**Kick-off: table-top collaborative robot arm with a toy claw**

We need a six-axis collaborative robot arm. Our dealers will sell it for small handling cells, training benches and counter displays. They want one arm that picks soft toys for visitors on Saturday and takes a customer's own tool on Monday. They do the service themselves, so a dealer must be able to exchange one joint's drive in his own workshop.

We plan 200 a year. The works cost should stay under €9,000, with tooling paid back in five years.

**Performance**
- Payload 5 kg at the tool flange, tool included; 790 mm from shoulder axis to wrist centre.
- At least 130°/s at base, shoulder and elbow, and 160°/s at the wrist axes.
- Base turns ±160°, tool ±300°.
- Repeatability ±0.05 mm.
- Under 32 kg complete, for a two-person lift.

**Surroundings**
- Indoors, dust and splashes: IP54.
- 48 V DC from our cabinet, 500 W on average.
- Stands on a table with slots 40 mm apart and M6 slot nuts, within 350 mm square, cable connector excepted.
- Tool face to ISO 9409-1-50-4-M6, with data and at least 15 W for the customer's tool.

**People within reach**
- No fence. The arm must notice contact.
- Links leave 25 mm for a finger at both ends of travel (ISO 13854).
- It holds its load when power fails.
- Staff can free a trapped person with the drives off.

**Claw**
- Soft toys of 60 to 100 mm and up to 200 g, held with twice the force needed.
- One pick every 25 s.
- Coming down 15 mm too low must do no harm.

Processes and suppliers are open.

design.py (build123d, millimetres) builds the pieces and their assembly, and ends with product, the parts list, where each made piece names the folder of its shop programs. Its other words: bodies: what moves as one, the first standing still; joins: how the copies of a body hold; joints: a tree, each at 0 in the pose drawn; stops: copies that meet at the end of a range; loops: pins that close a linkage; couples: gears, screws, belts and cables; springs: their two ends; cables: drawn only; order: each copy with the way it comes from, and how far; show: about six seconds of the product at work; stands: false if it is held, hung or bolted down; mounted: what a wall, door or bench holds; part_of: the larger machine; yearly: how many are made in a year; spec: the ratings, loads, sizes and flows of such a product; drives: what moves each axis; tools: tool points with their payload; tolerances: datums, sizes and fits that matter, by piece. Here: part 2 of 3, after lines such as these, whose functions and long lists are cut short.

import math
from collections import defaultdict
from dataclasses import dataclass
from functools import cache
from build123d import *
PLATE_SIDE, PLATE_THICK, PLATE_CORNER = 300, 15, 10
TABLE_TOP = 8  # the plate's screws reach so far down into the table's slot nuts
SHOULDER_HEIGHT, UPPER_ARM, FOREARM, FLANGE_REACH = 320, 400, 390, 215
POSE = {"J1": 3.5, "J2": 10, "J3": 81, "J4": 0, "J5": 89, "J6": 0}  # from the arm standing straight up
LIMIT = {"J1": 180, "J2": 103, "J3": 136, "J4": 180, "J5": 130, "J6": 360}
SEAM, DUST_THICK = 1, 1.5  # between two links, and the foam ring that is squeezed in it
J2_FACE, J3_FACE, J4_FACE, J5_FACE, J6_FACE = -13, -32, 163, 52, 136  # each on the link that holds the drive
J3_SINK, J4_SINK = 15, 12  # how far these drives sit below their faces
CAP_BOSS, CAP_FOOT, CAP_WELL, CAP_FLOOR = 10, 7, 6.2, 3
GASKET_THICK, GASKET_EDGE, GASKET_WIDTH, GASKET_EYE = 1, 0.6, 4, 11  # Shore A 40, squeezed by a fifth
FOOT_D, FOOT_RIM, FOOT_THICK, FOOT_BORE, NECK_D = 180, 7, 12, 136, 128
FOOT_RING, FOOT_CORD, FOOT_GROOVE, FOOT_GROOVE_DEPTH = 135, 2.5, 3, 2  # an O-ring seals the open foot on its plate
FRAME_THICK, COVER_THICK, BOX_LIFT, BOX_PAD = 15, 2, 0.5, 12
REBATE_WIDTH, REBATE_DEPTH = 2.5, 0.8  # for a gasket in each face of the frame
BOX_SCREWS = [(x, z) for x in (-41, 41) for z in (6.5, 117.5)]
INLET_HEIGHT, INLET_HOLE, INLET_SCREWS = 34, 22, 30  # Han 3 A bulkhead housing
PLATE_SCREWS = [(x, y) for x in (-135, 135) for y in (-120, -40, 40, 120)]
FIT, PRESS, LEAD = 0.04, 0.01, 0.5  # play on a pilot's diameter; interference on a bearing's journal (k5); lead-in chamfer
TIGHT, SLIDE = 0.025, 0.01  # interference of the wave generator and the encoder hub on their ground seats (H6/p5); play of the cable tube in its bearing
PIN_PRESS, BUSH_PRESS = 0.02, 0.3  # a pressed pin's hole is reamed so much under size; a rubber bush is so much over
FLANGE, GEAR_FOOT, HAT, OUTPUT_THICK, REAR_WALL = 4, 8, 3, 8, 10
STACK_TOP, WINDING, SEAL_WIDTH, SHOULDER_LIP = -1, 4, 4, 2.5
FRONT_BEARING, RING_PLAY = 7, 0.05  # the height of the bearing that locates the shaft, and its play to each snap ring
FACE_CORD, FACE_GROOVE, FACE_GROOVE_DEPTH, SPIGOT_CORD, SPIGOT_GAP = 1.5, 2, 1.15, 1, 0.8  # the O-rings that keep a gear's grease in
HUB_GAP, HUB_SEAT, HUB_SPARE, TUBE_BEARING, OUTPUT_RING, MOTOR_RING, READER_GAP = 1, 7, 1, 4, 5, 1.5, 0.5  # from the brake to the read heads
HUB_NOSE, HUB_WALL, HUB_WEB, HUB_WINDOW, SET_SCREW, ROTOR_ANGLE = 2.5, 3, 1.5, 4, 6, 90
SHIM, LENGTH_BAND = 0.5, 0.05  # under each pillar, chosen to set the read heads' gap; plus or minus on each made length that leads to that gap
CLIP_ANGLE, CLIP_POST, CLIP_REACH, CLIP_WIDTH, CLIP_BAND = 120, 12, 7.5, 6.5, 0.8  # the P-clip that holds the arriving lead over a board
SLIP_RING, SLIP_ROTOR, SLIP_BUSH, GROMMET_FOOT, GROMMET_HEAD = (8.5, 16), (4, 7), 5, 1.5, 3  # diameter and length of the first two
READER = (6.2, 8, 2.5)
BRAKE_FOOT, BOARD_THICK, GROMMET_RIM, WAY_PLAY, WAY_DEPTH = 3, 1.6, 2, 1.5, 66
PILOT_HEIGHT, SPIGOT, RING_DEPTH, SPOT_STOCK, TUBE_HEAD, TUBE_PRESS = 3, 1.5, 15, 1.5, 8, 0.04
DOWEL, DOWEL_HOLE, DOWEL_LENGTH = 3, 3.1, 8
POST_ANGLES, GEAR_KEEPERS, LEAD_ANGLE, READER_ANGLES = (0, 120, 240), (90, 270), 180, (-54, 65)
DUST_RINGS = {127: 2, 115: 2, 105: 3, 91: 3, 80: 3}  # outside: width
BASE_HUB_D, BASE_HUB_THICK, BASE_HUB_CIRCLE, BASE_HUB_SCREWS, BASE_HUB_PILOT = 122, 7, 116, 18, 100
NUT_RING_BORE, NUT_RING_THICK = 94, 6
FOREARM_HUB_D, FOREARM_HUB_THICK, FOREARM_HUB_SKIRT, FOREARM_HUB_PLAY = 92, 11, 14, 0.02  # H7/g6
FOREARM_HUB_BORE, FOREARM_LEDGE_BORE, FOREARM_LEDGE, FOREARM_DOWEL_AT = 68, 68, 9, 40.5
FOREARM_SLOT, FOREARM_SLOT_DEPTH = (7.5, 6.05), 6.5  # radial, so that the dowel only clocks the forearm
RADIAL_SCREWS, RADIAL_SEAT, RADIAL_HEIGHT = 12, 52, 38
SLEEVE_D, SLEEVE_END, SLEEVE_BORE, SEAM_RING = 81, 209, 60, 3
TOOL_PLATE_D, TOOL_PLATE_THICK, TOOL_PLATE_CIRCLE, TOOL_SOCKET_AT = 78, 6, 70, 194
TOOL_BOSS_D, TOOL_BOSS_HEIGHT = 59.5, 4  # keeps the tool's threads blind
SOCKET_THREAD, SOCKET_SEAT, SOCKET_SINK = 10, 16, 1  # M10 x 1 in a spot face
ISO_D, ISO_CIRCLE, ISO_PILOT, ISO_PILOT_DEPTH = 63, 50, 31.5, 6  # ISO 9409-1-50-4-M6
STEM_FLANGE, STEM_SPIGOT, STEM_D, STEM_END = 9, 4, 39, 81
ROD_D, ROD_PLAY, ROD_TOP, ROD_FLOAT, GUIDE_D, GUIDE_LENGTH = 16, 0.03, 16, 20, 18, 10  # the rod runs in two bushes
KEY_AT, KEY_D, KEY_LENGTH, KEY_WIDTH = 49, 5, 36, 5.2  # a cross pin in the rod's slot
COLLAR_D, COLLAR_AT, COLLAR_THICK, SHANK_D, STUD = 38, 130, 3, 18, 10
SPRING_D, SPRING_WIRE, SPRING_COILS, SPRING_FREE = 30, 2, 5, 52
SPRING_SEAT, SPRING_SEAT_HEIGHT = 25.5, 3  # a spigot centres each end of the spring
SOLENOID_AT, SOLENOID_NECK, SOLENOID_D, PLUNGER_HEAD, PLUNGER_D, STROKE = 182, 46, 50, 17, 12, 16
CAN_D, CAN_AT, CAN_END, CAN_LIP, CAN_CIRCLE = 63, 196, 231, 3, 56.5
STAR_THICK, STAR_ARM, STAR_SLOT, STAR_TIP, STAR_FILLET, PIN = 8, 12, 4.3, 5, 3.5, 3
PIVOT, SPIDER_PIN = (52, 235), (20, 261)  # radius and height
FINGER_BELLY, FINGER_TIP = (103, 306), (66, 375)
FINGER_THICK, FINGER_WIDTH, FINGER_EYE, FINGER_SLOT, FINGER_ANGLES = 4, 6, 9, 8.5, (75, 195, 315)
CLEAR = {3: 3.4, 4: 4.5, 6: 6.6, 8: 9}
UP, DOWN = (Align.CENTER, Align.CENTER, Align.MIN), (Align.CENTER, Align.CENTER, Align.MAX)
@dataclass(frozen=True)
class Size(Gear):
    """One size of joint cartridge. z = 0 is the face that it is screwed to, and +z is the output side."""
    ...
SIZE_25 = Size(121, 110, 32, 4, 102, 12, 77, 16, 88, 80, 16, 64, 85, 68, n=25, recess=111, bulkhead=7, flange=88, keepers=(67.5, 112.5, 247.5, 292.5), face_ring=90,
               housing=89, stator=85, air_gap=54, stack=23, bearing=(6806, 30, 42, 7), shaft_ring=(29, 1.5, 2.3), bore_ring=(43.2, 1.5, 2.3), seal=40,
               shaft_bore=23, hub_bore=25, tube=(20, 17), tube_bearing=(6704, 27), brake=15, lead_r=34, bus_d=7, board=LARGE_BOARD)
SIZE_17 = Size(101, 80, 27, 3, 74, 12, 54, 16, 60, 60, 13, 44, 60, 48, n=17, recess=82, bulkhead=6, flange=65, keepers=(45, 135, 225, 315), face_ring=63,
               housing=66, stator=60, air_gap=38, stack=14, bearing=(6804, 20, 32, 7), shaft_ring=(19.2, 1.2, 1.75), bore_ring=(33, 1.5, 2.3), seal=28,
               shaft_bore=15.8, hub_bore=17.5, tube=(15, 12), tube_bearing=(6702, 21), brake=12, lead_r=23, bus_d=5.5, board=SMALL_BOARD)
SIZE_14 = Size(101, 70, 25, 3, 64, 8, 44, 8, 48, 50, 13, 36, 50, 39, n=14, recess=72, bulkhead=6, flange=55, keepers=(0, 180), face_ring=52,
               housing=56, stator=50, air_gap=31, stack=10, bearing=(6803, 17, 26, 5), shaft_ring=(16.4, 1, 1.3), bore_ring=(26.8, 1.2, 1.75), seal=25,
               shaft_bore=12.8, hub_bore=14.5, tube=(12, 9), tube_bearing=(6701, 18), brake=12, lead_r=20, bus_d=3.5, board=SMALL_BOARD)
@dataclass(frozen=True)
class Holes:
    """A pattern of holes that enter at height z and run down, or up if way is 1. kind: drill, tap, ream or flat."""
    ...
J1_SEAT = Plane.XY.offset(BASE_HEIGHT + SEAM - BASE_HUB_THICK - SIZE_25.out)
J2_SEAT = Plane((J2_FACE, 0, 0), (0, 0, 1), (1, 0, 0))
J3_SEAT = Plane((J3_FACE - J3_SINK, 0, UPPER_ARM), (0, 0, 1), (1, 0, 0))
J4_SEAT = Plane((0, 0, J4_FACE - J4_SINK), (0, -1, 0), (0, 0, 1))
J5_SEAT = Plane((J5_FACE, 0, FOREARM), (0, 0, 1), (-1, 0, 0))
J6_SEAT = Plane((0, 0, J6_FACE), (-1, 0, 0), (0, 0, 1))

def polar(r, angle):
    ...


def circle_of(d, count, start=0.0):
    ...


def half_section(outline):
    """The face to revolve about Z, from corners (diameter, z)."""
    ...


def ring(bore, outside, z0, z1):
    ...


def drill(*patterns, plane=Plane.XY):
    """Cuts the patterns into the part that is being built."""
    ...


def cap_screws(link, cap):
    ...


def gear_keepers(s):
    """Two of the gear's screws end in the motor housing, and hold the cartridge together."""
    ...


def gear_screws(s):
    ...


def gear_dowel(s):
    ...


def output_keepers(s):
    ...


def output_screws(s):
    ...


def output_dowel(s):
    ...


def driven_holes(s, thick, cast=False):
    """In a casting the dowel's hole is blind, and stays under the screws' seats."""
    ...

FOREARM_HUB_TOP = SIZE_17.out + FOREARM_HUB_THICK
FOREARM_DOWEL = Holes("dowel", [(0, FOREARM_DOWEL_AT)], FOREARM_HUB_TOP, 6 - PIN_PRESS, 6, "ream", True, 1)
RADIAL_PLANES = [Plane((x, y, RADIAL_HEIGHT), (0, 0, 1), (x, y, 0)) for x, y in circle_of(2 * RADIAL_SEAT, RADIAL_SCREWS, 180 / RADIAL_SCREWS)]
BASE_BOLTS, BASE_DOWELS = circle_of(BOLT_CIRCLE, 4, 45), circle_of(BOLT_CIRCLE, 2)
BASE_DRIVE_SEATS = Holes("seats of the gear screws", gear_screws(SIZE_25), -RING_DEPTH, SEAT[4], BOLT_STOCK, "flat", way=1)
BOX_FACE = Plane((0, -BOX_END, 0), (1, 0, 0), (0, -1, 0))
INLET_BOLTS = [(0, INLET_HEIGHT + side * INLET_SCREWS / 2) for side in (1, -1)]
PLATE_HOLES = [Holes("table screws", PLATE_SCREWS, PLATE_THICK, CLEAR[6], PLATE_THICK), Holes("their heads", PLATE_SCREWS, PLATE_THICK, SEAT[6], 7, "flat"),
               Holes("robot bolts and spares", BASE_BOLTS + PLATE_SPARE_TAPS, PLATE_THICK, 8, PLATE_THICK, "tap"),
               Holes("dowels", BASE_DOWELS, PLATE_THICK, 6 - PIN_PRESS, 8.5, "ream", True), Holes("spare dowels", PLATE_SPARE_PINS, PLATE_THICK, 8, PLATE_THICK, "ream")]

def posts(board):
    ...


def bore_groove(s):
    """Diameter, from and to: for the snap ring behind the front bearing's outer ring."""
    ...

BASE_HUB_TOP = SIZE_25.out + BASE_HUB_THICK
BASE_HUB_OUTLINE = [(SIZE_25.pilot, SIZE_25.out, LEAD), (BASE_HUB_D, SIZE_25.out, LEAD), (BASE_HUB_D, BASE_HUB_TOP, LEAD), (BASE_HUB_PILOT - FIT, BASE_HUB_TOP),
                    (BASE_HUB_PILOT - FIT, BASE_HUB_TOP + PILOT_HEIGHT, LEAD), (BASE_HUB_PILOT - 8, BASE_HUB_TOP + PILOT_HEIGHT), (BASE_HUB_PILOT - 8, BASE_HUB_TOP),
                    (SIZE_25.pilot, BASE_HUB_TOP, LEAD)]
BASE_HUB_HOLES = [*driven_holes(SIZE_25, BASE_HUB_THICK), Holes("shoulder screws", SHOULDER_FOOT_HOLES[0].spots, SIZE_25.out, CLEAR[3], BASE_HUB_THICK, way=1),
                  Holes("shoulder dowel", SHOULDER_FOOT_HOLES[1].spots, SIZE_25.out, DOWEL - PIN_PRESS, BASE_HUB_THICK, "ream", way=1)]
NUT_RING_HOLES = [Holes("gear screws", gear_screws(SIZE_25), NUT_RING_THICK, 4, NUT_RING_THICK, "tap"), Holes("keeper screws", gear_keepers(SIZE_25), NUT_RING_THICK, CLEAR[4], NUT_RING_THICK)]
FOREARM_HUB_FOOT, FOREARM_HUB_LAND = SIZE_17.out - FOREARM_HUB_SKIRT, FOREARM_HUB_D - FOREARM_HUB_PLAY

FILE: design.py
FOREARM_HUB_OUTLINE = [(SIZE_17.pilot, SIZE_17.out, LEAD), (FOREARM_HUB_BORE, SIZE_17.out), (FOREARM_HUB_BORE, FOREARM_HUB_FOOT, LEAD), (FOREARM_HUB_LAND, FOREARM_HUB_FOOT, LEAD),
                       (FOREARM_HUB_LAND, FOREARM_HUB_TOP, LEAD), (SIZE_17.pilot, FOREARM_HUB_TOP, LEAD)]
FOREARM_HUB_HOLES = driven_holes(SIZE_17, FOREARM_HUB_THICK)
FOREARM_HUB_RADIAL = Holes("forearm screws", [(0, 0)], FOREARM_HUB_D / 2 - RADIAL_SEAT, 4, (FOREARM_HUB_D - FOREARM_HUB_BORE) / 2 + 0.2, "tap")


def make_base_hub():
    with BuildPart() as hub:
        revolve(half_section(BASE_HUB_OUTLINE), Axis.Z)
        drill(*BASE_HUB_HOLES)
    return hub.part


def make_nut_ring():
    """Lies on the first gear's outer race, so that this gear is screwed down from under the base."""
    with BuildPart() as nuts:
        with BuildSketch():
            Circle(SIZE_25.d / 2)
            Circle(NUT_RING_BORE / 2, mode=Mode.SUBTRACT)
        extrude(amount=NUT_RING_THICK)
        drill(*NUT_RING_HOLES)
    return nuts.part


def forearm_slot():
    with BuildSketch() as slot:
        with Locations(FOREARM_DOWEL.spots):
            SlotOverall(*FOREARM_SLOT, rotation=90)
    return slot.sketch


def make_forearm_hub():
    with BuildPart() as hub:
        revolve(half_section(FOREARM_HUB_OUTLINE), Axis.Z)
        drill(*FOREARM_HUB_HOLES)
        with BuildSketch(Plane.XY.offset(FOREARM_HUB_TOP)):
            add(forearm_slot())
        extrude(amount=-FOREARM_SLOT_DEPTH, mode=Mode.SUBTRACT)
        for plane in RADIAL_PLANES:
            drill(FOREARM_HUB_RADIAL, plane=plane)
    return hub.part


# ================================================================ joint cartridge, bought pieces
def make_ring(outline):
    with BuildPart() as piece:
        revolve(half_section(outline), Axis.Z)
    return piece.part


def make_flatted_ring(s, outline, z0, z1, flats=1):
    """A ring whose bore has the motor shaft's flats from z0 to z1."""
    with BuildPart() as piece:
        revolve(half_section(outline), Axis.Z)
        with Locations((0, 0, z0)), PolarLocations(s.shaft_flat + FIT / 2, flats):
            Box(1, s.journal / 2, z1 - z0, align=(Align.MIN, Align.CENTER, Align.MIN))
    return piece.part


def make_flexspline(s):
    hat, skirt = GEAR_FOOT + HAT, GEAR_FOOT + HAT - 0.4
    with BuildPart() as hat_cup:
        revolve(half_section([(s.hat, GEAR_FOOT), (s.d, GEAR_FOOT), (s.d, hat), (s.hat, hat), (s.hat, skirt), (s.pitch, skirt), (s.pitch, s.cam_top),
                              (s.pitch - 1, s.cam_top), (s.pitch - 1, skirt - 0.5), (s.hat, skirt - 0.5)]), Axis.Z)
        drill(Holes("", circle_of(s.circle, s.count), hat, CLEAR[s.screw], HAT))
    return hat_cup.part


def raceway(s, d):
    middle = GEAR_FOOT + HAT + s.race_width / 2
    return [(d, middle - 3), (d + 6, middle), (d, middle + 3)]


def make_outer_race(s):
    foot = GEAR_FOOT + HAT
    with BuildPart() as race:
        revolve(half_section([(s.d, s.ring_top, 0.3), (s.d, foot), (s.race + 0.1, foot), *raceway(s, s.race + 0.1), (s.race + 0.1, s.ring_top)]), Axis.Z)
        drill(Holes("", circle_of(s.circle, s.count), s.ring_top, CLEAR[s.screw], s.race_width))
    return race.part


def make_inner_race(s):
    foot = GEAR_FOOT + HAT + 1
    return make_ring([(s.pitch + 3, s.ring_top + 1), (s.pitch + 3, foot), (s.race, foot), *raceway(s, s.race), (s.race, s.ring_top + 1)])


def spline_holes(s):
    return Holes("", circle_of(s.out_circle, s.out_count), s.gear_top, s.screw, s.gear_top - s.ring_top - 1)


def make_circular_spline(s):
    with BuildPart() as spline:
        revolve(half_section([(s.pitch + 0.1, s.ring_top + 1), (s.spline, s.ring_top + 1), (s.spline, s.gear_top, 0.3), (s.mouth, s.gear_top, 0.3),
                              (s.mouth, s.cam_top), (s.pitch + 0.1, s.cam_top)]), Axis.Z)
        drill(spline_holes(s))
    return spline.part


def make_wave_generator(s):
    cam, balls, hub = s.pitch - 1.1, s.pitch * 0.84, s.gear_top - SPIGOT + SEAL_WIDTH - 0.5
    outline = [(s.shaft_end, s.cam_foot), (balls - 3, s.cam_foot), (balls - 3, s.cam_foot + 1.5), (balls + 3, s.cam_foot + 1.5), (balls + 3, s.cam_foot), (cam, s.cam_foot),
               (cam, s.cam_top), (s.journal, s.cam_top), (s.journal, hub, 0.3), (s.shaft_bore, hub), (s.shaft_bore, s.shaft_tip + 0.3), (s.shaft_end, s.shaft_tip + 0.3)]
    return make_flatted_ring(s, outline, s.cam_foot + 1, s.shaft_tip + 0.3)


def make_stator(s):
    iron, copper, inner = s.stator - FIT, s.stator - 5, s.air_gap + 3
    return make_ring([(s.air_gap, s.stack_foot), (inner, s.stack_foot), (inner, s.stack_foot - WINDING, 1), (copper, s.stack_foot - WINDING, 1), (copper, s.stack_foot), (iron, s.stack_foot),
                      (iron, STACK_TOP), (copper, STACK_TOP), (copper, STACK_TOP + WINDING, 1), (inner, STACK_TOP + WINDING, 1), (inner, STACK_TOP), (s.air_gap, STACK_TOP)])


def make_rotor(s):
    return make_ring(ring(s.journal + 2.5, s.air_gap - 1, s.stack_foot, STACK_TOP))


def make_bearing_ring(bore, outside, width, outer):
    split, face, ball = bore + 0.32 * (outside - bore) + 0.1 * outer, outside if outer else bore, (outside - bore) / 10
    return make_ring([(face, 0), (split, 0), (split, width / 2 - ball), (split + 2 * ball, width / 2), (split, width / 2 + ball), (split, width), (face, width)])


def make_snap_ring(groove, thick, width, in_bore):
    with BuildPart() as snap:
        revolve(half_section(ring(groove - 2 * width * in_bore, groove + 2 * width * (not in_bore), 0, thick)), Axis.Z, 345)
    return snap.part


def make_o_ring(bore, cord):
    with BuildPart() as seal:
        Torus((bore + cord) / 2, cord / 2)
    return seal.part


def make_wave_spring(s):
    return make_ring(ring(s.bearing[2] - 3, s.bearing[2] - 0.4, s.rear_bearing - 1, s.rear_bearing + 0.2))


def make_lip_seal(s):
    lip, case = s.journal, s.seal
    return make_ring([(lip + 1, 0), (case, 0), (case, SEAL_WIDTH), (case - 2, SEAL_WIDTH), (case - 2, 1.2), (lip + 3, 1.2), (lip + 2.5, 3.2), (lip, 3), (lip, 2)])


def make_brake(s):
    disc, bore, pilot = 2 * s.lead_r - 11, s.journal + 4, s.bearing[2] - 3 - FIT
    with BuildPart() as brake:
        revolve(half_section([(s.journal + 1, s.back + 1), (pilot, s.back + 1), (pilot, s.back), (s.board.d, s.back), (s.board.d, s.brake_end, LEAD), (bore, s.brake_end),
                              (bore, s.back - 6.1), (disc, s.back - 6.1), (disc, s.back - 3.9), (bore, s.back - 3.9), (bore, s.back - 1), (s.journal + 1, s.back - 1)]), Axis.Z)
        with BuildSketch(Plane.XY.offset(s.back - BRAKE_FOOT)):
            with PolarLocations(s.board.post_r + 5, len(POST_ANGLES)):
                SlotCenterToCenter(10, 9.5)
        extrude(amount=-s.brake, mode=Mode.SUBTRACT)
        with Locations((-s.lead_r + 4, 0, s.back)):
            Box(20, 14, s.brake, align=(Align.MAX, Align.CENTER, Align.MAX), mode=Mode.SUBTRACT)  # way for the leads
        drill(Holes("", posts(s.board), s.back, CLEAR[3], BRAKE_FOOT))
    return brake.part


def make_brake_disc(s):
    """Slides on the shaft's two flats, so that the armature clamps it against the brake's counter plate."""
    hub, disc = s.journal + 3, 2 * s.lead_r - 12
    outline = [(s.tail, s.back - 2), (hub, s.back - 2), (hub, s.back - 4), (disc, s.back - 4), (disc, s.back - 6), (hub, s.back - 6), (hub, s.back - 9), (s.tail, s.back - 9)]
    return make_flatted_ring(s, outline, s.back - 9, s.back - 2, 2)


def make_motor_encoder_ring(board):
    return make_ring(ring(board.motor_ring_bore, board.motor_ring, 0, MOTOR_RING))


def make_output_encoder_ring(s):
    """Its nose stops on the tube bearing's inner ring."""
    bore, outside, nose = s.tube[0], s.board.output_ring, s.tube_bearing_z - 0.3
    with BuildPart() as hub:
        revolve(half_section([(bore, s.tube_end), (outside, s.tube_end), (outside, nose), (bore + 1.8, nose), (bore + 1.8, s.tube_bearing_z), (bore, s.tube_bearing_z)]), Axis.Z)
        drill(Holes("", [(0, 0)], 0, 3, outside / 2), plane=Plane((outside / 2, 0, s.ring_screw_z), (0, 0, 1), (1, 0, 0)))
    return hub.part


def make_encoder_reader():
    with BuildPart() as reader:
        Box(*READER, align=DOWN)
    return reader.part


def make_plug(plug):
    with BuildPart() as mated:
        Box(plug.width, plug.length, 0.6 * plug.height, align=UP)
        Box(0.75 * plug.width, plug.length - 1, plug.height, align=UP)
        with Locations((plug.width / 2, 0, 0)):
            Box(plug.width / 4, plug.length / 3, plug.height, align=(Align.MAX, Align.CENTER, Align.MIN))
    return mated.part


def make_pillar(length, stud=8):
    with BuildPart() as pillar:
        with BuildSketch():
            RegularPolygon(2.75, 6, major_radius=False)
        extrude(amount=length)
        Cylinder(1.5, stud, align=DOWN)
        drill(Holes("", [(0, 0)], length, 3, 7))
    return pillar.part


def make_shim():
    """DIN 988, 3 x 6."""
    return make_ring(ring(3.1, 6, 0, SHIM))


def make_cable_bush(s):
    """Split. It lines the tube's mouth and grips nothing: the lead turns and slides in it."""
    top, hole, seat = s.out + PILOT_HEIGHT, s.tube[1] - 2, s.tube[1] + FIT
    return make_ring([(hole, top - 8, 0.3), (seat, top - 8, 0.3), (seat, top), (s.tube[1] + 4, top), (s.tube[1] + 4, top + 2, LEAD), (hole, top + 2, 1)])


def make_board_grommet(board, bore):
    """Split; it holds the lead or the slip ring on the fixed side, in the middle of the turning tube."""
    seat, rim, top = board.hole + BUSH_PRESS, board.hole + 2 * GROMMET_RIM, BOARD_THICK + GROMMET_HEAD
    return make_ring([(bore, -GROMMET_FOOT), (seat, -GROMMET_FOOT), (rim - 2, 0), (seat, 0), (seat, BOARD_THICK), (rim, BOARD_THICK), (rim, top, 1), (bore, top)])


def make_cable_clip(lead):
    """A P-clip, screwed shut: its tab lies on z = 0, and the lead runs along y."""
    with BuildPart() as clip:
        with BuildSketch(Plane.XZ):
            with Locations((-CLIP_REACH, 0)):
                Rectangle(CLIP_REACH + CLIP_WIDTH / 2, 2 * CLIP_BAND, align=Align.MIN)
            with Locations((-CLIP_REACH, CLIP_BAND + lead / 2)):
                Circle(lead / 2 + CLIP_BAND)
                Circle(lead / 2, mode=Mode.SUBTRACT)
        extrude(amount=CLIP_WIDTH / 2, both=True)
        drill(Holes("", [(0, 0)], 2 * CLIP_BAND, 3.2, 2 * CLIP_BAND))
    return clip.part


SLIP_RING_TOP, SLIP_ROTOR_END = SLIP_RING[1] - GROMMET_FOOT, -SLIP_ROTOR[1] - GROMMET_FOOT  # on the board's axes


def make_slip_ring_stator():
    """The capsule floats in the board's grommet, on which its collar stops."""
    d, bore, collar = SLIP_RING[0], SLIP_ROTOR[0] + 0.1, BOARD_THICK + GROMMET_HEAD
    return make_ring([(0, collar), (bore, collar), (bore, -GROMMET_FOOT), (d, -GROMMET_FOOT, LEAD), (d, collar), (d + 3, collar), (d + 3, collar + 1), (d, collar + 1),
                      (d, SLIP_RING_TOP, LEAD), (0, SLIP_RING_TOP)])


def make_slip_ring_rotor():
    return make_ring([(0, SLIP_ROTOR_END), (SLIP_ROTOR[0], SLIP_ROTOR_END, 0.3), (SLIP_ROTOR[0], GROMMET_HEAD), (0, GROMMET_HEAD)])


def make_slip_ring_bush(s):
    """Split; in the tube's tail, it turns the slip ring's rotor."""
    bore, seat, rim = SLIP_ROTOR[0] - BUSH_PRESS, s.tube[1] + BUSH_PRESS, s.tube[1] + 2
    return make_ring([(bore, s.tube_end - 0.7, LEAD), (rim, s.tube_end - 0.7), (rim, s.tube_end), (seat, s.tube_end), (seat, s.tube_end + SLIP_BUSH, LEAD), (bore, s.tube_end + SLIP_BUSH)])


def make_lead_sleeve(board):
    return make_ring(ring(board.lead_d, board.lead_d + 1.5 + BUSH_PRESS, 0, REAR_WALL))


def make_dust_ring(outside):
    return make_ring(ring(outside - 2 * DUST_RINGS[outside], outside, 0, DUST_THICK))


# ================================================================ tool end, on the axes of the J6 cartridge
SLEEVE_FOOT, SLEEVE_TOP, TOOL_FACE = SEAM_RING + SEAM, SLEEVE_END - J6_FACE, FLANGE_REACH - J6_FACE
TOOL_PLATE_FOOT, SLEEVE_FLOOR = SLEEVE_TOP - TOOL_PLATE_THICK, SIZE_14.out + SIZE_14.bulkhead
SEAM_RING_OUTLINE = [(SIZE_14.d + 0.1, 0, 0.4), (SLEEVE_D + 0.6, 0, LEAD), (SLEEVE_D + 0.6, SEAM_RING), (SIZE_14.d + 0.1, SEAM_RING)]
SLEEVE_OUTLINE = [(SIZE_14.recess, SLEEVE_FOOT, LEAD), (SLEEVE_D, SLEEVE_FOOT, LEAD), (SLEEVE_D, SLEEVE_TOP, 0.7), (TOOL_PLATE_D, SLEEVE_TOP, 0.3),
                  (TOOL_PLATE_D, TOOL_PLATE_FOOT), (SLEEVE_BORE, TOOL_PLATE_FOOT), (SLEEVE_BORE, SLEEVE_FLOOR), (SIZE_14.pilot, SLEEVE_FLOOR, LEAD),
                  (SIZE_14.pilot, SIZE_14.out, LEAD), (SIZE_14.recess, SIZE_14.out)]
TOOL_PLATE_SCREWS, ISO_SCREWS = circle_of(TOOL_PLATE_CIRCLE, 8, 22.5), circle_of(ISO_CIRCLE, 4, 45)
SLEEVE_HOLES = [*driven_holes(SIZE_14, SIZE_14.bulkhead), Holes("flange screws", TOOL_PLATE_SCREWS, TOOL_PLATE_FOOT, 3, 8.5, "tap", True),
                Holes("flange dowel", [(TOOL_PLATE_CIRCLE / 2, 0)], TOOL_PLATE_FOOT, DOWEL - PIN_PRESS, 5, "ream", True)]
TOOL_SOCKET_PLANE = Plane((0, SLEEVE_D / 2 - SOCKET_SINK, TOOL_SOCKET_AT - J6_FACE), (1, 0, 0), (0, 1, 0))
TOOL_SOCKET_SEAT = Holes("seat of the tool socket", [(0, 0)], SOCKET_SINK, SOCKET_SEAT, SOCKET_SINK, "flat")
TOOL_SOCKET_HOLE = Holes("tool socket", [(0, 0)], 0, SOCKET_THREAD, (SLEEVE_D - SLEEVE_BORE) / 2, "tap")
TOOL_FLANGE_OUTLINE = [(0, TOOL_PLATE_FOOT - TOOL_BOSS_HEIGHT), (TOOL_BOSS_D, TOOL_PLATE_FOOT - TOOL_BOSS_HEIGHT, LEAD), (TOOL_BOSS_D, TOOL_PLATE_FOOT),
                       (TOOL_PLATE_D - FIT, TOOL_PLATE_FOOT, LEAD), (TOOL_PLATE_D - FIT, SLEEVE_TOP, 0.3), (ISO_D, SLEEVE_TOP), (ISO_D, TOOL_FACE, LEAD),
                       (ISO_PILOT, TOOL_FACE, LEAD), (ISO_PILOT, TOOL_FACE - ISO_PILOT_DEPTH), (0, TOOL_FACE - ISO_PILOT_DEPTH)]
TOOL_FLANGE_HOLES = [Holes("sleeve screws", TOOL_PLATE_SCREWS, SLEEVE_TOP, CLEAR[3], TOOL_PLATE_THICK), Holes("their heads", TOOL_PLATE_SCREWS, SLEEVE_TOP, 6, 3.3, "flat"),
                     Holes("sleeve dowel", SLEEVE_HOLES[-1].spots, SLEEVE_TOP, DOWEL_HOLE, TOOL_PLATE_THICK),
                     Holes("tool screws", ISO_SCREWS, TOOL_FACE, 6, 11, "tap", True), Holes("tool pin", [(ISO_CIRCLE / 2, 0)], TOOL_FACE, 6, 7, "ream", True)]


def make_seam_ring():
    return make_ring(SEAM_RING_OUTLINE)


def make_tool_sleeve():
    with BuildPart() as sleeve:
        revolve(half_section(SLEEVE_OUTLINE), Axis.Z)
        drill(*SLEEVE_HOLES)
        drill(TOOL_SOCKET_SEAT, TOOL_SOCKET_HOLE, plane=TOOL_SOCKET_PLANE)
    return sleeve.part


def make_tool_flange():
    with BuildPart() as flange:
        revolve(half_section(TOOL_FLANGE_OUTLINE), Axis.Z)
        drill(*TOOL_FLANGE_HOLES)
    return flange.part


# ================================================================ claw
STEM_MOUTH, ROD_SEAT = STEM_END + SPRING_SEAT_HEIGHT, COLLAR_AT - SPRING_SEAT_HEIGHT
STEM_OUTLINE = [(GUIDE_D, -STEM_SPIGOT, LEAD), (ISO_PILOT - FIT, -STEM_SPIGOT, LEAD), (ISO_PILOT - FIT, 0), (ISO_D, 0, LEAD), (ISO_D, STEM_FLANGE, 1), (STEM_D, STEM_FLANGE),
                (STEM_D, STEM_END, 1.5), (SPRING_SEAT, STEM_END), (SPRING_SEAT, STEM_MOUTH, LEAD), (GUIDE_D, STEM_MOUTH, LEAD)]
STEM_HOLES = [Holes("tool screws", ISO_SCREWS, 0, CLEAR[6], STEM_FLANGE, way=1), Holes("tool pin", [(-ISO_CIRCLE / 2, 0)], 0, 6.1, 5.3, "drill", True, 1),
              Holes("heads of the tool screws", ISO_SCREWS, STEM_FLANGE, 10.5, 6.4, "flat")]
GUIDES = (ROD_TOP, STEM_MOUTH - GUIDE_LENGTH)
KEY_PLANE = Plane((STEM_D / 2, 0, KEY_AT), (0, 0, 1), (1, 0, 0))
KEY_HOLE = Holes("cross pin", [(0, 0)], 0, KEY_D - PIN_PRESS, STEM_D, "ream")
KEY_SLOT_PLANE = Plane((0, 0, KEY_AT + ROD_FLOAT / 2), (0, 0, 1), (1, 0, 0))
ROD_OUTLINE = [(0, ROD_TOP), (ROD_D - ROD_PLAY, ROD_TOP, 0.7), (ROD_D - ROD_PLAY, ROD_SEAT), (SPRING_SEAT, ROD_SEAT, LEAD), (SPRING_SEAT, COLLAR_AT),
               (COLLAR_D, COLLAR_AT, LEAD), (COLLAR_D, COLLAR_AT + COLLAR_THICK, LEAD), (SHANK_D, COLLAR_AT + COLLAR_THICK), (SHANK_D, SOLENOID_AT, LEAD), (0, SOLENOID_AT)]
ROD_STUD = Holes("solenoid stud", [(0, 0)], SOLENOID_AT, STUD, 15, "tap", True)
CAN_OUTLINE = [(SOLENOID_NECK + 0.4, CAN_AT), (CAN_D, CAN_AT, 2), (CAN_D, CAN_END, 0.3), (SOLENOID_D + 0.1, CAN_END, LEAD), (SOLENOID_D + 0.1, CAN_AT + CAN_LIP), (SOLENOID_NECK + 0.4, CAN_AT + CAN_LIP)]
CAN_SCREWS = circle_of(CAN_CIRCLE, 3, 60)
CAN_HOLES = Holes("lug plate screws", CAN_SCREWS, CAN_END, 3, 9.5, "tap", True)
LUG_PLATE_HOLES = [Holes("can screws", CAN_SCREWS, STAR_THICK / 2, CLEAR[3], STAR_THICK), Holes("plunger", [(0, 0)], STAR_THICK / 2, PLUNGER_D + 0.5, STAR_THICK)]
SPIDER_HOLES = [Holes("plunger screw", [(0, 0)], STAR_THICK / 2, CLEAR[4], STAR_THICK)]
STAR_PIN = Holes("pin", [(0, 0)], 0, PIN - PIN_PRESS, STAR_ARM, "ream")
LUG_PLATE_STAR, SPIDER_STAR = (CAN_D, PIVOT[0], 21), (0, SPIDER_PIN[0], 5)  # hub, pin radius, where the slots begin


def make_claw_stem():
    with BuildPart() as stem:
        revolve(half_section(STEM_OUTLINE), Axis.Z)
        drill(*STEM_HOLES)
        drill(KEY_HOLE, plane=KEY_PLANE)
    return stem.part


def make_guide_bush():
    return make_ring([(ROD_D, 0), (GUIDE_D + FIT, 0, 0.4), (GUIDE_D + FIT, GUIDE_LENGTH, 0.4), (ROD_D, GUIDE_LENGTH)])


def key_slot():
    with BuildSketch() as slot:
        SlotOverall(ROD_FLOAT + KEY_D, KEY_WIDTH)
    return slot.sketch


def make_claw_rod():
    with BuildPart() as rod:
        revolve(half_section(ROD_OUTLINE), Axis.Z)
        drill(ROD_STUD)
        with BuildSketch(KEY_SLOT_PLANE):
            add(key_slot())
        extrude(amount=ROD_D, both=True, mode=Mode.SUBTRACT)
    return rod.part


def make_claw_spring():
    return make_ring(ring(SPRING_D - 2 * SPRING_WIRE, SPRING_D, 0, COLLAR_AT - STEM_END))


def make_claw_can():
    with BuildPart() as can:
        revolve(half_section(CAN_OUTLINE), Axis.Z)
        drill(CAN_HOLES)
    return can.part


def star_outline(hub, reach):
    with BuildSketch() as star:
        with PolarLocations((reach + STAR_TIP) / 2, 3):
            Rectangle(reach + STAR_TIP, STAR_ARM)
        if hub:
            Circle(hub / 2)
        fillet([v for v in star.vertices() if math.hypot(v.X, v.Y) < reach], STAR_FILLET)
    return star.sketch


def pin_planes(reach):
    return [Plane(Vector(*polar(reach, a)) + Vector(*polar(STAR_ARM / 2, a + 90)), (0, 0, 1), (*polar(1, a + 90), 0)) for a in (0, 120, 240)]


def make_star(hub, reach, slot_from, holes):
    """Three forks, each with a pin across it."""
    with BuildPart() as star:
        extrude(star_outline(hub, reach), amount=STAR_THICK / 2, both=True)
        with BuildSketch():
            with PolarLocations(slot_from + reach / 2, 3):
                SlotOverall(reach, STAR_SLOT)
                Rectangle(reach, STAR_SLOT, align=(Align.MIN, Align.CENTER))
        extrude(amount=STAR_THICK, both=True, mode=Mode.SUBTRACT)
        drill(*holes)
        for plane in pin_planes(reach):
            drill(STAR_PIN, plane=plane)
    return star.part


def make_lug_plate():
    return make_star(*LUG_PLATE_STAR, LUG_PLATE_HOLES)


def make_spider():
    return make_star(*SPIDER_STAR, SPIDER_HOLES)


def make_claw_finger():
    """Round its pivot: x points away from the claw's axis and y down along it."""
    belly, tip, pin = (Vector(p) - Vector(PIVOT) for p in (FINGER_BELLY, FINGER_TIP, SPIDER_PIN))
    slot = pin - pin.normalized() * FINGER_SLOT / 2
    with BuildPart() as finger:
        with BuildSketch():
            SlotArc(Edge.make_three_point_arc((0, 0), belly, tip), FINGER_WIDTH)
            SlotCenterPoint(pin / 2, pin, FINGER_EYE)
            Circle(PIN / 2 + 0.1, mode=Mode.SUBTRACT)
            SlotCenterPoint(slot, pin, PIN + 0.2, mode=Mode.SUBTRACT)
        extrude(amount=FINGER_THICK / 2, both=True)
    return finger.part


PLUNGER_TOP, PLUNGER_END = CAN_END - 19, SPIDER_PIN[1] - STAR_THICK / 2

def make_solenoid():
    shoulder, floor = CAN_AT + CAN_LIP + 0.1, PLUNGER_TOP - STROKE
    return make_ring([(0, SOLENOID_AT - 12), (STUD, SOLENOID_AT - 12, 1), (STUD, SOLENOID_AT), (SOLENOID_NECK, SOLENOID_AT, 2), (SOLENOID_NECK, shoulder), (SOLENOID_D, shoulder),
                      (SOLENOID_D, CAN_END), (PLUNGER_HEAD + 0.1, CAN_END), (PLUNGER_HEAD + 0.1, floor), (0, floor)])


def make_plunger():
    return make_ring([(0, PLUNGER_TOP), (PLUNGER_HEAD, PLUNGER_TOP, LEAD), (PLUNGER_HEAD, CAN_END), (PLUNGER_D, CAN_END), (PLUNGER_D, PLUNGER_END), (4, PLUNGER_END),
                      (4, PLUNGER_END - 10), (0, PLUNGER_END - 10)])


# ================================================================ connectors and standard parts
def make_inlet():
    """Han 3 A bulkhead housing with its lever."""
    with BuildPart() as inlet:
        with BuildSketch():
            RectangleRounded(28, 40, 5)
        extrude(amount=3)
        with BuildSketch(Plane.XY.offset(-8)):
            RectangleRounded(INLET_HOLE - 1, INLET_HOLE - 1, 2.5)
        extrude(amount=34)
        with BuildSketch(Plane.XY.offset(3)):
            RectangleRounded(26, 24, 3)
        extrude(amount=17)
        with BuildSketch(Plane.YZ.offset(13.5)):
            with Locations((0, 28)):
                RectangleRounded(27, 42, 5)
                RectangleRounded(17, 16, 3, mode=Mode.SUBTRACT)
        extrude(amount=4)
        with Locations((13, 0, 12)):
            Box(2, 20, 8)
        drill(Holes("", [(0, y - INLET_HEIGHT) for _, y in INLET_BOLTS], 3, CLEAR[3], 3))
    return inlet.part


def make_hood():
    """Han 3 A hood."""
    with BuildPart() as hood:
        with BuildSketch(Plane.XY.offset(20)):
            RectangleRounded(27, 27, 3.5)
        extrude(amount=57)
        chamfer(hood.edges().group_by(Axis.Z)[-1], 1.5)
        with BuildSketch(Plane.XY.offset(20)):
            RectangleRounded(INLET_HOLE - 1, INLET_HOLE - 1, 2.5)
        extrude(amount=6, mode=Mode.SUBTRACT)
        drill(Holes("", [(0, 0)], 77, 20, 9))
    return hood.part


def make_gland():
    with BuildPart() as gland:
        revolve(half_section([(11.2, -7), (20, -7), (20, 22), (15, 25), (11.2, 25)]), Axis.Z)
        for z, high in ((0, 4), (9, 11)):
            with BuildSketch(Plane.XY.offset(z)):
                RegularPolygon(11.5, 6, major_radius=False)
                Circle(6, mode=Mode.SUBTRACT)
            extrude(amount=high)
    return gland.part


def make_tool_socket():
    """M8 x 1 coupling thread round the insert (IEC 61076-2-104), a hexagon, and a flange with a groove for its O-ring."""
    flange, groove = SOCKET_SEAT - 0.5, SOCKET_THREAD + 2 * FACE_GROOVE
    with BuildPart() as socket:
        revolve(half_section([(0, -9), (SOCKET_THREAD, -9, LEAD), (SOCKET_THREAD, FACE_GROOVE_DEPTH), (groove, FACE_GROOVE_DEPTH), (groove, 0), (flange, 0), (flange, 2, 0.3),
                              (5.2, 2), (5.2, 8), (0, 8)]), Axis.Z)
        with BuildSketch(Plane.XY.offset(2)):
            RegularPolygon(6, 6, major_radius=False)
            Circle(4, mode=Mode.SUBTRACT)
        extrude(amount=6)
    return socket.part


def make_screw(standard, d, length):
    head = {"ISO4762": {3: 5.5, 4: 7, 6: 10, 8: 13}.get(d), "ISO7380": 1.9 * d, "ISO10642": 2.24 * d, "ISO4026": d}[standard]
    top, key = {"ISO4762": d, "ISO7380": 0.55 * d}.get(standard, 0), {"ISO4762": 0.8 * d, "ISO4026": 0.5 * d}.get(standard, 0.63 * d)
    sides = {"ISO4762": [(d, 0), (head, 0), (head, top, 0.1 * d)], "ISO7380": [(d, 0), (head, 0), (head, 0.1 * d), (0.8 * head, 0.36 * d), (0.5 * head, top)],
             "ISO10642": [(d, -0.62 * d), (head, 0)], "ISO4026": [(d, 0)]}[standard]
    with BuildPart() as screw:
        revolve(half_section([(0, -length), (0.78 * d, -length), (d, 0.11 * d - length), *sides, (0, top)]), Axis.Z)
        with BuildSketch(Plane.XY.offset(top)):
            RegularPolygon(key / 2, 6, major_radius=False)
        extrude(amount=-0.45 * d, mode=Mode.SUBTRACT)
    return screw.part


def make_pin(d, length):
    return make_ring([(0, 0), (0.8 * d, 0), (d, 0.1 * d), (d, length - 0.1 * d), (0.8 * d, length), (0, length)])


def make_nut():
    with BuildPart() as nut:
        with BuildSketch():
            RegularPolygon(2.75, 6, major_radius=False)
            Circle(1.5, mode=Mode.SUBTRACT)
        extrude(amount=2.4)
    return nut.part


# ================================================================ layout: every copy, its body, its joins and its step
TABLE = Pos(0, 0, TABLE_TOP)
BASE_AT = TABLE * Pos(0, 0, PLATE_THICK)
SHOULDER_AT = BASE_AT * Pos(0, 0, SHOULDER_HEIGHT) * Rot(0, 0, POSE["J1"])
UPPER_ARM_AT = SHOULDER_AT * Rot(-POSE["J2"], 0, 0)
ELBOW_AT = UPPER_ARM_AT * Pos(0, 0, UPPER_ARM) * Rot(-POSE["J3"], 0, 0)
FOREARM_AT = ELBOW_AT * Rot(0, 0, POSE["J4"])
WRIST_AT = FOREARM_AT * Pos(0, 0, FOREARM) * Rot(-POSE["J5"], 0, 0)
CLAW_AT = WRIST_AT * J6_SEAT.location * Rot(0, 0, POSE["J6"] + 180) * Pos(0, 0, TOOL_FACE)
BOX_AT, FLIP = BASE_AT * BOX_FACE.location, Rot(180, 0, 0)

places, bodies, joins, order = defaultdict(list), defaultdict(list, ground=[]), [], []
joints, couples, drives, loops, cables = [], [], [], [], []


def point(at, *xyz):
    return [round(v, 3) for v in (at * Pos(*xyz)).position]


def way(at, *xyz):
    return [round(v, 5) for v in ((at * Pos(*xyz)).position - at.position).normalized()]


def copy(piece, body, at):
    places[piece].append(at)
    bodies[body].append(name := f"{piece}-{len(places[piece])}")
    return name


def joined(name, other, how):
    joins.append([name, other, how])
    return name


def screws(piece, body, at, spots, z, side=1):
    """Screws whose heads bear at height z, driven from above (1) or below (-1)."""
    return [copy(piece, body, at * Pos(x, y, z) * Rot(90 - 90 * side, 0, 0)) for x, y in spots]


def put(names, at, side, travel):
    """A step of the assembly: these come along the z axis of at, from that side."""
    return {"put": [names] if isinstance(names, str) else list(names), "from": way(at, 0, 0, side), "travel": travel}


def group(name, first, *steps):
    return {"group": name, "steps": [{"put": [first]}, *steps]}


def via(body, at, spot, heading):
    return [body, point(at, *spot), way(at, *heading)]


def cable(d, through, finish="black rubber"):
    cables.append({"d": d, "finish": finish, "through": through})


@dataclass
class Joint:
    name: str
    size: Size
    at: Location
    on: str
    moves: str
    sense: int  # 1 if its angle counts about the cartridge's +z
    rated: float
    peak: float
    speed: float
    turn: float
    fed_by: float = 0  # diameter of the lead that comes from the joint before

    @property
    def output(self):
        return self.at * Rot(0, 0, self.turn)

    @property
    def board(self):
        return self.at * Pos(0, 0, self.size.board_z) * FLIP

    def over(self, r, angle, height, heading):
        """A point of a lead over the board; heading: outward, round the axis, and away from the board."""
        return via(self.on, self.board * Rot(0, 0, angle), (r, 0, BOARD_THICK + height), heading)

    def plug(self, use, heading):
        plug, r, angle = self.size.board.plugs[use]
        return self.over(r, angle, plug.height, (0, 0, heading))

    @property
    def clip(self):
        return self.board * Rot(0, 0, CLIP_ANGLE) * Pos(self.size.board.post_r, 0, BOARD_THICK + CLIP_POST)

    def inward(self):
        """The arriving bus lead through its clip, where the twist of the joint before ends, and on to the inlet."""
        plug, r, angle = self.size.board.plugs["in"]
        return [*(via(self.on, self.clip, (-CLIP_REACH, side * CLIP_WIDTH / 2, CLIP_BAND + self.fed_by / 2), (0, -1, 0)) for side in (1, -1)),
                self.over(r - 2, angle + 14, plug.height + 5.5, (0.2, -1, 0)), self.plug("in", -1)]

    def mouth(self):
        return via(self.moves, self.at, (0, 0, self.size.out + PILOT_HEIGHT + 2), (0, 0, 1))

    def onward(self):
        """The bus lead from the board's outlet, round a loop, through the grommet and the tube."""
        plug, r, angle = self.size.board.plugs["out"]
        return [self.plug("out", 1), self.over(r / 2, angle, plug.height + 7, (-1, 0, 0)), self.over(0, 0, 3, (0, 0, -1)), self.over(0, 0, -3, (0, 0, -1)), self.mouth()]

    def signals(self, use):
        """A bus lead's signal cores, which go on from its power plug to a plug of their own."""
        (power, r0, a0), (_, r1, a1) = self.size.board.plugs[use], self.size.board.plugs[f"signal {use}"]
        start, end = Vector(polar(r0, a0)), Vector(polar(r1, a1))
        return [self.plug(use, 1), via(self.on, self.board, start + (end - start) * 0.6 + Vector(0, 0, BOARD_THICK + power.height + 3), end - start), self.plug(f"signal {use}", -1)]


J1 = Joint("J1", SIZE_25, BASE_AT * J1_SEAT.location, "ground", "shoulder", 1, 140, 200, 150, POSE["J1"])
J2 = Joint("J2", SIZE_25, SHOULDER_AT * J2_SEAT.location, "shoulder", "upper arm", -1, 140, 200, 150, -POSE["J2"], J1.size.bus_d)
J3 = Joint("J3", SIZE_25, UPPER_ARM_AT * J3_SEAT.location, "upper arm", "elbow", -1, 140, 200, 150, -POSE["J3"], J2.size.bus_d)
J4 = Joint("J4", SIZE_17, ELBOW_AT * J4_SEAT.location, "elbow", "forearm", 1, 31, 56, 180, POSE["J4"], J3.size.bus_d)
J5 = Joint("J5", SIZE_17, FOREARM_AT * J5_SEAT.location, "forearm", "wrist", 1, 31, 56, 180, POSE["J5"], J4.size.bus_d)
J6 = Joint("J6", SIZE_14, WRIST_AT * J6_SEAT.location, "wrist", "flange", 1, 14, 29, 180, POSE["J6"], J5.size.bus_d)
GEAR_SCREW, GEAR_KEEPER, OUTPUT_KEEPER = {4: "M4x35", 3: "M3x30"}, {4: "M4x30", 3: "M3x25"}, {4: "M4x12", 3: "M3x10"}  # by the thread
OUTPUT_SCREW = {7: "M4x25", 11: "M3x25", 6: "M3x20"}  # by the wall that it clamps


def bearing(number, inner, outer, at):
    return [copy(f"Bearing {number} inner ring", inner, at), copy(f"Bearing {number} outer ring", outer, at)]


def cartridge(j, nut_ring=False):
    """Builds a joint on the bench. Only stator, rotor and the motor's encoder ring are bonded; brake, output flange and gear come off without breaking a bond."""
    s, at, out, spin, n, b = j.size, j.at, j.output, f"{j.name} rotor", j.size.n, j.size.board
    up, turned_to = lambda z: at * Pos(0, 0, z), at * Rot(0, 0, ROTOR_ANGLE)
    housing, plate, shaft = copy(f"Motor housing {n}", j.on, at), copy(f"Front plate {n}", j.on, at), copy(f"Motor shaft {n}", spin, turned_to)
    stator, rotor = joined(copy(f"Stator {n}", j.on, at), housing, "glue"), joined(copy(f"Rotor {n}", spin, at), shaft, "glue")
    # The front bearing locates the shaft both ways, between two shoulders and two snap rings. The rear one slides in its seat, on the wave spring.
    front, rear = (bearing(s.bearing[0], spin, j.on, up(z)) for z in (FRONT_BEARING, s.rear_bearing))
    joins.extend([[plate, housing, "press"], *([inner, shaft, "press"] for inner, _ in (front, rear))])
    bore_ring, shaft_ring = copy(f"Bore snap ring {s.bearing[2]}", j.on, up(bore_groove(s)[1])), copy(f"Shaft snap ring {s.journal}", spin, up(s.lip + RING_PLAY))
    spring, sleeve = copy(f"Wave spring {n}", j.on, at), joined(copy(f"Lead sleeve {b.d}", j.on, at * Pos(-s.lead_r, 0, s.back)), housing, "press")
    seal = joined(copy(f"Lip seal {n}", j.on, up(s.lip + SHOULDER_LIP)), plate, "press")
    face_ring = copy(f"O-ring {s.face_ring}x{FACE_CORD}", j.on, up(GEAR_FOOT - FACE_GROOVE_DEPTH / 2))
    spigot_ring = copy(f"O-ring {s.mouth - 2 * SPIGOT_CORD}x{SPIGOT_CORD}", j.moves, up(s.cam_top + SPIGOT_GAP / 2))
    spline, cam = copy(f"Circular spline {n}", j.moves, out), joined(copy(f"Wave generator {n}", spin, turned_to), shaft, "press")
    gear = [copy(f"Flexspline {n}", j.on, at), cam, copy(f"Crossed roller bearing outer ring {n}", j.on, at), copy(f"Crossed roller bearing inner ring {n}", j.moves, out), spline]
    nuts = [put(copy("Nut ring", j.on, up(s.ring_top)), at, 1, 30)] if nut_ring else []
    keepers = screws(f"Socket screw {(GEAR_SCREW if nut_ring else GEAR_KEEPER)[s.screw]}", j.on, at, gear_keepers(s), s.ring_top + NUT_RING_THICK * nut_ring)
    flange = copy(f"Output flange {n}", j.moves, out)
    tube, bush = joined(copy(f"Cable tube {n}", j.moves, out), flange, "press"), joined(copy(f"Cable bush {n}", j.moves, out), flange, "press")
    front_seal = joined(copy(f"Lip seal {n}", j.moves, out * Pos(0, 0, s.gear_top - SPIGOT + SEAL_WIDTH) * FLIP), flange, "press")
    pins = [joined(copy("Dowel 3x8", j.on, at * Pos(*gear_dowel(s), FLANGE - DOWEL_LENGTH)), housing, "press"),
            joined(copy("Dowel 3x8", j.moves, out * Pos(*output_dowel(s), s.out - DOWEL_LENGTH / 2)), flange, "press")]
    brake = [copy(f"Brake {n}", j.on, at), copy(f"Brake disc {n}", spin, turned_to)]
    # A depth gauge reads from the encoder rings to the brake's foot. Each pillar then takes on its stud the shims that bring the read heads' gap within 0.05 of its size.
    shims = screws("Pillar shim", j.on, at, posts(b), s.back - BRAKE_FOOT, -1)
    pillars = screws(f"Pillar M3x{s.pillar}", j.on, at, posts(b), s.back - BRAKE_FOOT - SHIM, -1)
    hub, tail = joined(copy(f"Encoder hub {n}", spin, turned_to), shaft, "press"), bearing(s.tube_bearing[0], j.moves, spin, up(s.tube_bearing_z))
    joins.append([tail[1], hub, "press"])
    motor_ring, output_ring = joined(copy(f"Motor encoder ring {b.motor_ring}", spin, up(s.tube_end)), hub, "glue"), copy(f"Output encoder ring {n}", j.moves, turned_to)
    set_screw = lambda body, r, z: put(copy(f"Set screw M3x{SET_SCREW}", body, side := turned_to * Pos(r + SET_SCREW, 0, z) * Rot(0, 90, 0)), side, 1, 15)
    board = copy(f"Drive board {b.d}", j.on, j.board)
    on_board = lambda piece, r, angle, z: joined(copy(piece, j.on, j.board * Rot(0, 0, angle) * Pos(r, 0, z)), board, "solder")
    readers = [on_board("Encoder reader", r, angle, 0) for r, angle in zip(b.tracks, READER_ANGLES)]
    plugs = [on_board(plug.name, r, angle, BOARD_THICK) for plug, r, angle in b.plugs.values()]
    grommet = joined(copy(f"Board grommet {n}", j.on, j.board), board, "press")
    screwed = [spot for spot, angle in zip(posts(b), POST_ANGLES) if angle != CLIP_ANGLE or not j.fed_by]
    clip, slip_bush, slip_ring = [], [], []
    if j.fed_by:
        stack = ((f"Pillar M3x{CLIP_POST}", -CLIP_POST), (f"Cable clip {j.fed_by}", 0), ("Button screw M3x6", 2 * CLIP_BAND))
        clip = [put(copy(piece, j.on, j.clip * Pos(0, 0, z)), at, -1, 25) for piece, z in stack]
    if j is J6:
        slip_bush = [put(driver := joined(copy("Slip ring bush", j.moves, out), tube, "press"), at, -1, 15)]
        slip_ring = [put([joined(copy("Slip ring stator", j.on, j.board), grommet, "press"), joined(copy("Slip ring rotor", j.moves, j.board), driver, "press")], at, -1, 35)]

    # The wave generator is pressed on with the shaft's bare tail on the anvil. The encoder hub is pressed on before the output flange is fitted,
    # with the anvil on the hub of the wave generator, which lies against its shoulder. So neither force passes through a bearing.
    order.extend([
        group(f"{j.name} shaft", shaft, put(rotor, at, -1, 80), put(rear, at, -1, 60)),
        group(f"{j.name} plate", plate, put(front, at, -1, 25), put(bore_ring, at, -1, 15), put(face_ring, at, 1, 20)),
        group(f"{j.name} output", flange, put(tube, at, -1, 30), put(front_seal, at, -1, 130), put(pins[1], at, 1, 20)),
        group(f"{j.name} hub", hub, put(tail, at, -1, 15), put(motor_ring, at, -1, 10)),
        group(f"{j.name} ring", output_ring, set_screw(j.moves, (s.tube[0] - SLIDE) / 2, s.ring_screw_z)),
        group(f"{j.name} board", board, put(readers, at, 1, 15), put(plugs, at, -1, 15)),
        group(f"{j.name} cartridge", housing, put([pins[0], sleeve], at, -1, 50), put(stator, at, 1, 45), put(spring, at, 1, 45), put(f"@{j.name} shaft", at, 1, 70), put(f"@{j.name} plate", at, 1, 50),
              put(shaft_ring, at, 1, 30), put(seal, at, 1, 30), put(gear, at, 1, 45), *nuts, put(keepers, at, 1, 50),
              put(brake, at, -1, 45), put(shims, at, -1, 40), put(pillars, at, -1, 50), put(f"@{j.name} hub", at, -1, 35),
              put(spigot_ring, at, 1, 15), put(f"@{j.name} output", at, 1, 130),
              put(screws(f"Socket screw {OUTPUT_KEEPER[s.screw]}", j.moves, out, output_keepers(s), s.out - s.keeper_sink), at, 1, 25), put(f"@{j.name} ring", at, -1, 20), *slip_bush,
              put(f"@{j.name} board", at, -1, 25), put(screws("Button screw M3x6", j.on, j.board, screwed, BOARD_THICK), at, -1, 25),
              put(grommet, at, -1, 30), *slip_ring, *clip, put(bush, at, 1, 20))])
    limit = LIMIT[j.name]  # each range holds for the joint alone; the controller keeps the links off each other and off the table
    joints.extend([{"name": j.name, "type": "hinge", "on": j.on, "moves": j.moves, "at": point(at, 0, 0, s.ring_top), "axis": way(at, 0, 0, j.sense), "range": [-limit - POSE[j.name], limit - POSE[j.name]]},
                   {"name": spin, "type": "hinge", "on": j.on, "moves": spin, "at": point(at, 0, 0, FLANGE), "axis": way(at, 0, 0, j.sense)}])
    couples.append({"follows": spin, "drive": j.name, "ratio": s.ratio, "between": [cam, spline], "unit": True})
    drives.append({"joint": j.name, "by": [stator, rotor], "rated": j.rated, "peak": j.peak, "speed": j.speed, "brake": True})
    # The motor's and the brake's leads go round the board's edge, and are plugged in last, from outside.
    plug, r, _ = b.plugs["motor"]
    loop = [j.over(b.notch_r, LEAD_ANGLE + 4, s.board_z - s.brake_end - BOARD_THICK, (0, 0.3, 1)), j.over(b.notch_r, b.notch, -BOARD_THICK, (0, 0, 1)), j.over(b.notch_r, b.notch, 0, (0, 0, 1)),
            j.over(r, (b.notch + LEAD_ANGLE) / 2, plug.height + b.lead_d / 2 + 1, (0, -1, 0)), j.plug("motor", -1)]
    cable(b.lead_d, [*(via(j.on, at, (-s.lead_r, 0, z), (0, 0, -1)) for z in (s.floor + 1, s.back)), *loop], "orange rubber")
    cable(1, [via(j.on, at, (-r, 7, s.back - 5), (0, -1, 0)), *loop], "red rubber")
    return f"@{j.name} cartridge"


def seated(j):
    """Screws a joint into its link."""
    s = j.size
    return [put(cartridge(j), j.at, 1, 170), put(screws(f"Socket screw {GEAR_SCREW[s.screw]}", j.on, j.at, gear_screws(s), s.ring_top), j.at, 1, 70)]


def dust_ring(j, holder, outside, z):
    return put(joined(copy(f"Dust ring {outside}", j.on, j.at * Pos(0, 0, z)), holder, "glue"), j.at, 1, 60)


def driven(j, link, thick):
    """Sets a link on a cartridge's output, and screws it down from inside."""
    s = j.size
    return [put(link, j.at, 1, 110), put(screws(f"Socket screw {OUTPUT_SCREW[thick]}", j.moves, j.output, output_screws(s), s.out + thick), j.at, 1, 110)]


def capped(name, body, at, cap, link, casting):
    on = at * cap.plane.location
    return [put(joined(copy(f"{name} gasket", body, on), casting, "glue"), on, 1, 50), put(copy(f"{name} cap", body, on), on, 1, 60),
            put(screws("Cover screw M3x10", body, on, cap_screws(link, cap), CAP_FLOOR), on, 1, 60)]


# The shoulder is screwed onto J1 on the bench. Both then go into the base, and are screwed down from underneath, at any angle of J1.
plate, base = copy("Adapter plate", "ground", TABLE), copy("Base", "ground", BASE_AT)
shoulder, upper_arm, elbow = copy("Shoulder", "shoulder", SHOULDER_AT), copy("Upper arm", "upper arm", UPPER_ARM_AT), copy("Elbow", "elbow", ELBOW_AT)
forearm, wrist = copy("Forearm", "forearm", FOREARM_AT), copy("Wrist", "wrist", WRIST_AT)
base_hub = copy("Base hub", "shoulder", J1.output)
order.append(group("turret", cartridge(J1, nut_ring=True), *driven(J1, base_hub, BASE_HUB_THICK),
                   put(joined(copy("Dowel 3x8", "shoulder", J1.output * Pos(BASE_HUB_CIRCLE / 2, 0, BASE_HUB_TOP - DOWEL_LENGTH / 2)), base_hub, "press"), J1.at, 1, 20), put(shoulder, J1.at, 1, 30),
                   put(screws("Socket screw M3x16", "shoulder", J1.output, BASE_HUB_HOLES[2].spots, SIZE_25.out, -1), J1.at, -1, 170)))
foot = [dust_ring(J1, base, 127, BASE_HUB_TOP - SEAM), put("@turret", J1.at, 1, 170),
        put(screws("Socket screw M4x45", "ground", J1.at, BASE_DRIVE_SEATS.spots, BASE_DRIVE_SEATS.z + BASE_DRIVE_SEATS.depth, -1), J1.at, -1, 160),
        put(copy(f"O-ring {FOOT_RING}x{FOOT_CORD}", "ground", BASE_AT * Pos(0, 0, FOOT_GROOVE_DEPTH / 2)), BASE_AT, -1, 15)]
INLET_AT = BOX_AT * Pos(0, INLET_HEIGHT, FRAME_THICK + COVER_THICK)
cover, inlet = copy("Box cover", "ground", BOX_AT * Pos(0, 0, FRAME_THICK)), copy("Connector housing", "ground", INLET_AT)
hood, table_screws = copy("Connector hood", "ground", INLET_AT), screws("Table screw M6x16", "ground", TABLE, PLATE_SCREWS, PLATE_THICK - PLATE_HOLES[1].depth)
frame = copy("Box frame", "ground", BOX_AT)
box_gaskets = [put(joined(copy("Box gasket", "ground", BOX_AT * Pos(0, 0, z)), frame, "glue"), BOX_AT, side, 10)
               for z, side in ((REBATE_DEPTH - GASKET_THICK, -1), (FRAME_THICK - REBATE_DEPTH, 1))]
foot_bolts = screws("Foot bolt M8x25", "ground", BASE_AT, BASE_BOLTS, FOOT_THICK)
order += [group("foot", base, *foot),
          group("inlet", cover, put(inlet, BOX_AT, 1, 20), put(screws("Socket screw M3x10", "ground", BOX_AT, INLET_BOLTS, FRAME_THICK + COVER_THICK + 3), BOX_AT, 1, 70),
                put(screws("Nut M3", "ground", BOX_AT, INLET_BOLTS, FRAME_THICK, -1), BOX_AT, -1, 15)),
          {"put": [plate]}, put(table_screws, BASE_AT, 1, 35),
          put([joined(copy("Dowel 6x16", "ground", BASE_AT * Pos(x, y, -8)), plate, "press") for x, y in BASE_DOWELS], BASE_AT, 1, 20), put("@foot", BASE_AT, 1, 30),
          *[{"put": [bolt], "path": [[0, 0, 40], [round(2 * x, 1), round(2 * y, 1), 0]]} for bolt, (x, y) in zip(foot_bolts, BASE_BOLTS)],
          group("frame", frame, *box_gaskets), put("@frame", BOX_AT, 1, 50), put("@inlet", BOX_AT, 1, 50),
          put(screws("Button screw M3x25", "ground", BOX_AT, BOX_SCREWS, FRAME_THICK + COVER_THICK), BOX_AT, 1, 50), put(hood, BOX_AT, 1, 50),
          put(copy("Cable gland", "ground", INLET_AT * Pos(0, 0, 77)), BOX_AT, 1, 20)]

forearm_hub = copy("Forearm hub", "forearm", J4.output)
steps = [*seated(J2), dust_ring(J2, shoulder, 115, 0), *driven(J2, upper_arm, SIZE_25.bulkhead),
         *seated(J3), dust_ring(J3, upper_arm, 115, J3_SINK), *driven(J3, elbow, SIZE_25.bulkhead),
         *seated(J4), dust_ring(J4, elbow, 105, J4_SINK), *driven(J4, forearm_hub, FOREARM_HUB_THICK),
         group("forearm", forearm, put(joined(copy("Dowel 6x12", "forearm", J4.output * Pos(*FOREARM_DOWEL.spots[0], FOREARM_HUB_TOP - FOREARM_DOWEL.depth)), forearm, "press"), J4.at, -1, 60)),
         put("@forearm", J4.at, 1, 60),
         *[put(copy("Countersunk screw M4x16", "forearm", J4.output * plane.location), J4.output * plane.location, 1, 30) for plane in RADIAL_PLANES],
         *seated(J5), dust_ring(J5, forearm, 91, 0), *driven(J5, wrist, SIZE_17.bulkhead), *seated(J6)]
seam_ring, sleeve = joined(copy("Seam ring", "wrist", J6.at), wrist, "glue"), copy("Tool sleeve", "flange", J6.output)
tool_flange, SOCKET_AT = copy("Tool flange", "flange", J6.output), J6.output * TOOL_SOCKET_PLANE.location
steps += [put(seam_ring, J6.at, 1, 55), dust_ring(J6, seam_ring, 80, SEAM_RING), *driven(J6, sleeve, SIZE_14.bulkhead),
          group("socket", copy("Tool socket", "flange", SOCKET_AT), put(copy(f"O-ring {SOCKET_THREAD}x{FACE_CORD}", "flange", SOCKET_AT * Pos(0, 0, FACE_GROOVE_DEPTH / 2)), SOCKET_AT, -1, 15)),
          put("@socket", SOCKET_AT, 1, 20),
          put(joined(copy("Dowel 3x8", "flange", J6.output * Pos(TOOL_PLATE_CIRCLE / 2, 0, TOOL_PLATE_FOOT - DOWEL_LENGTH / 2)), sleeve, "press"), J6.at, 1, 20), put(tool_flange, J6.at, 1, 20),
          put(screws("Socket screw M3x10", "flange", J6.output, TOOL_PLATE_SCREWS, SLEEVE_TOP - TOOL_FLANGE_HOLES[1].depth), J6.at, 1, 30)]
order += steps
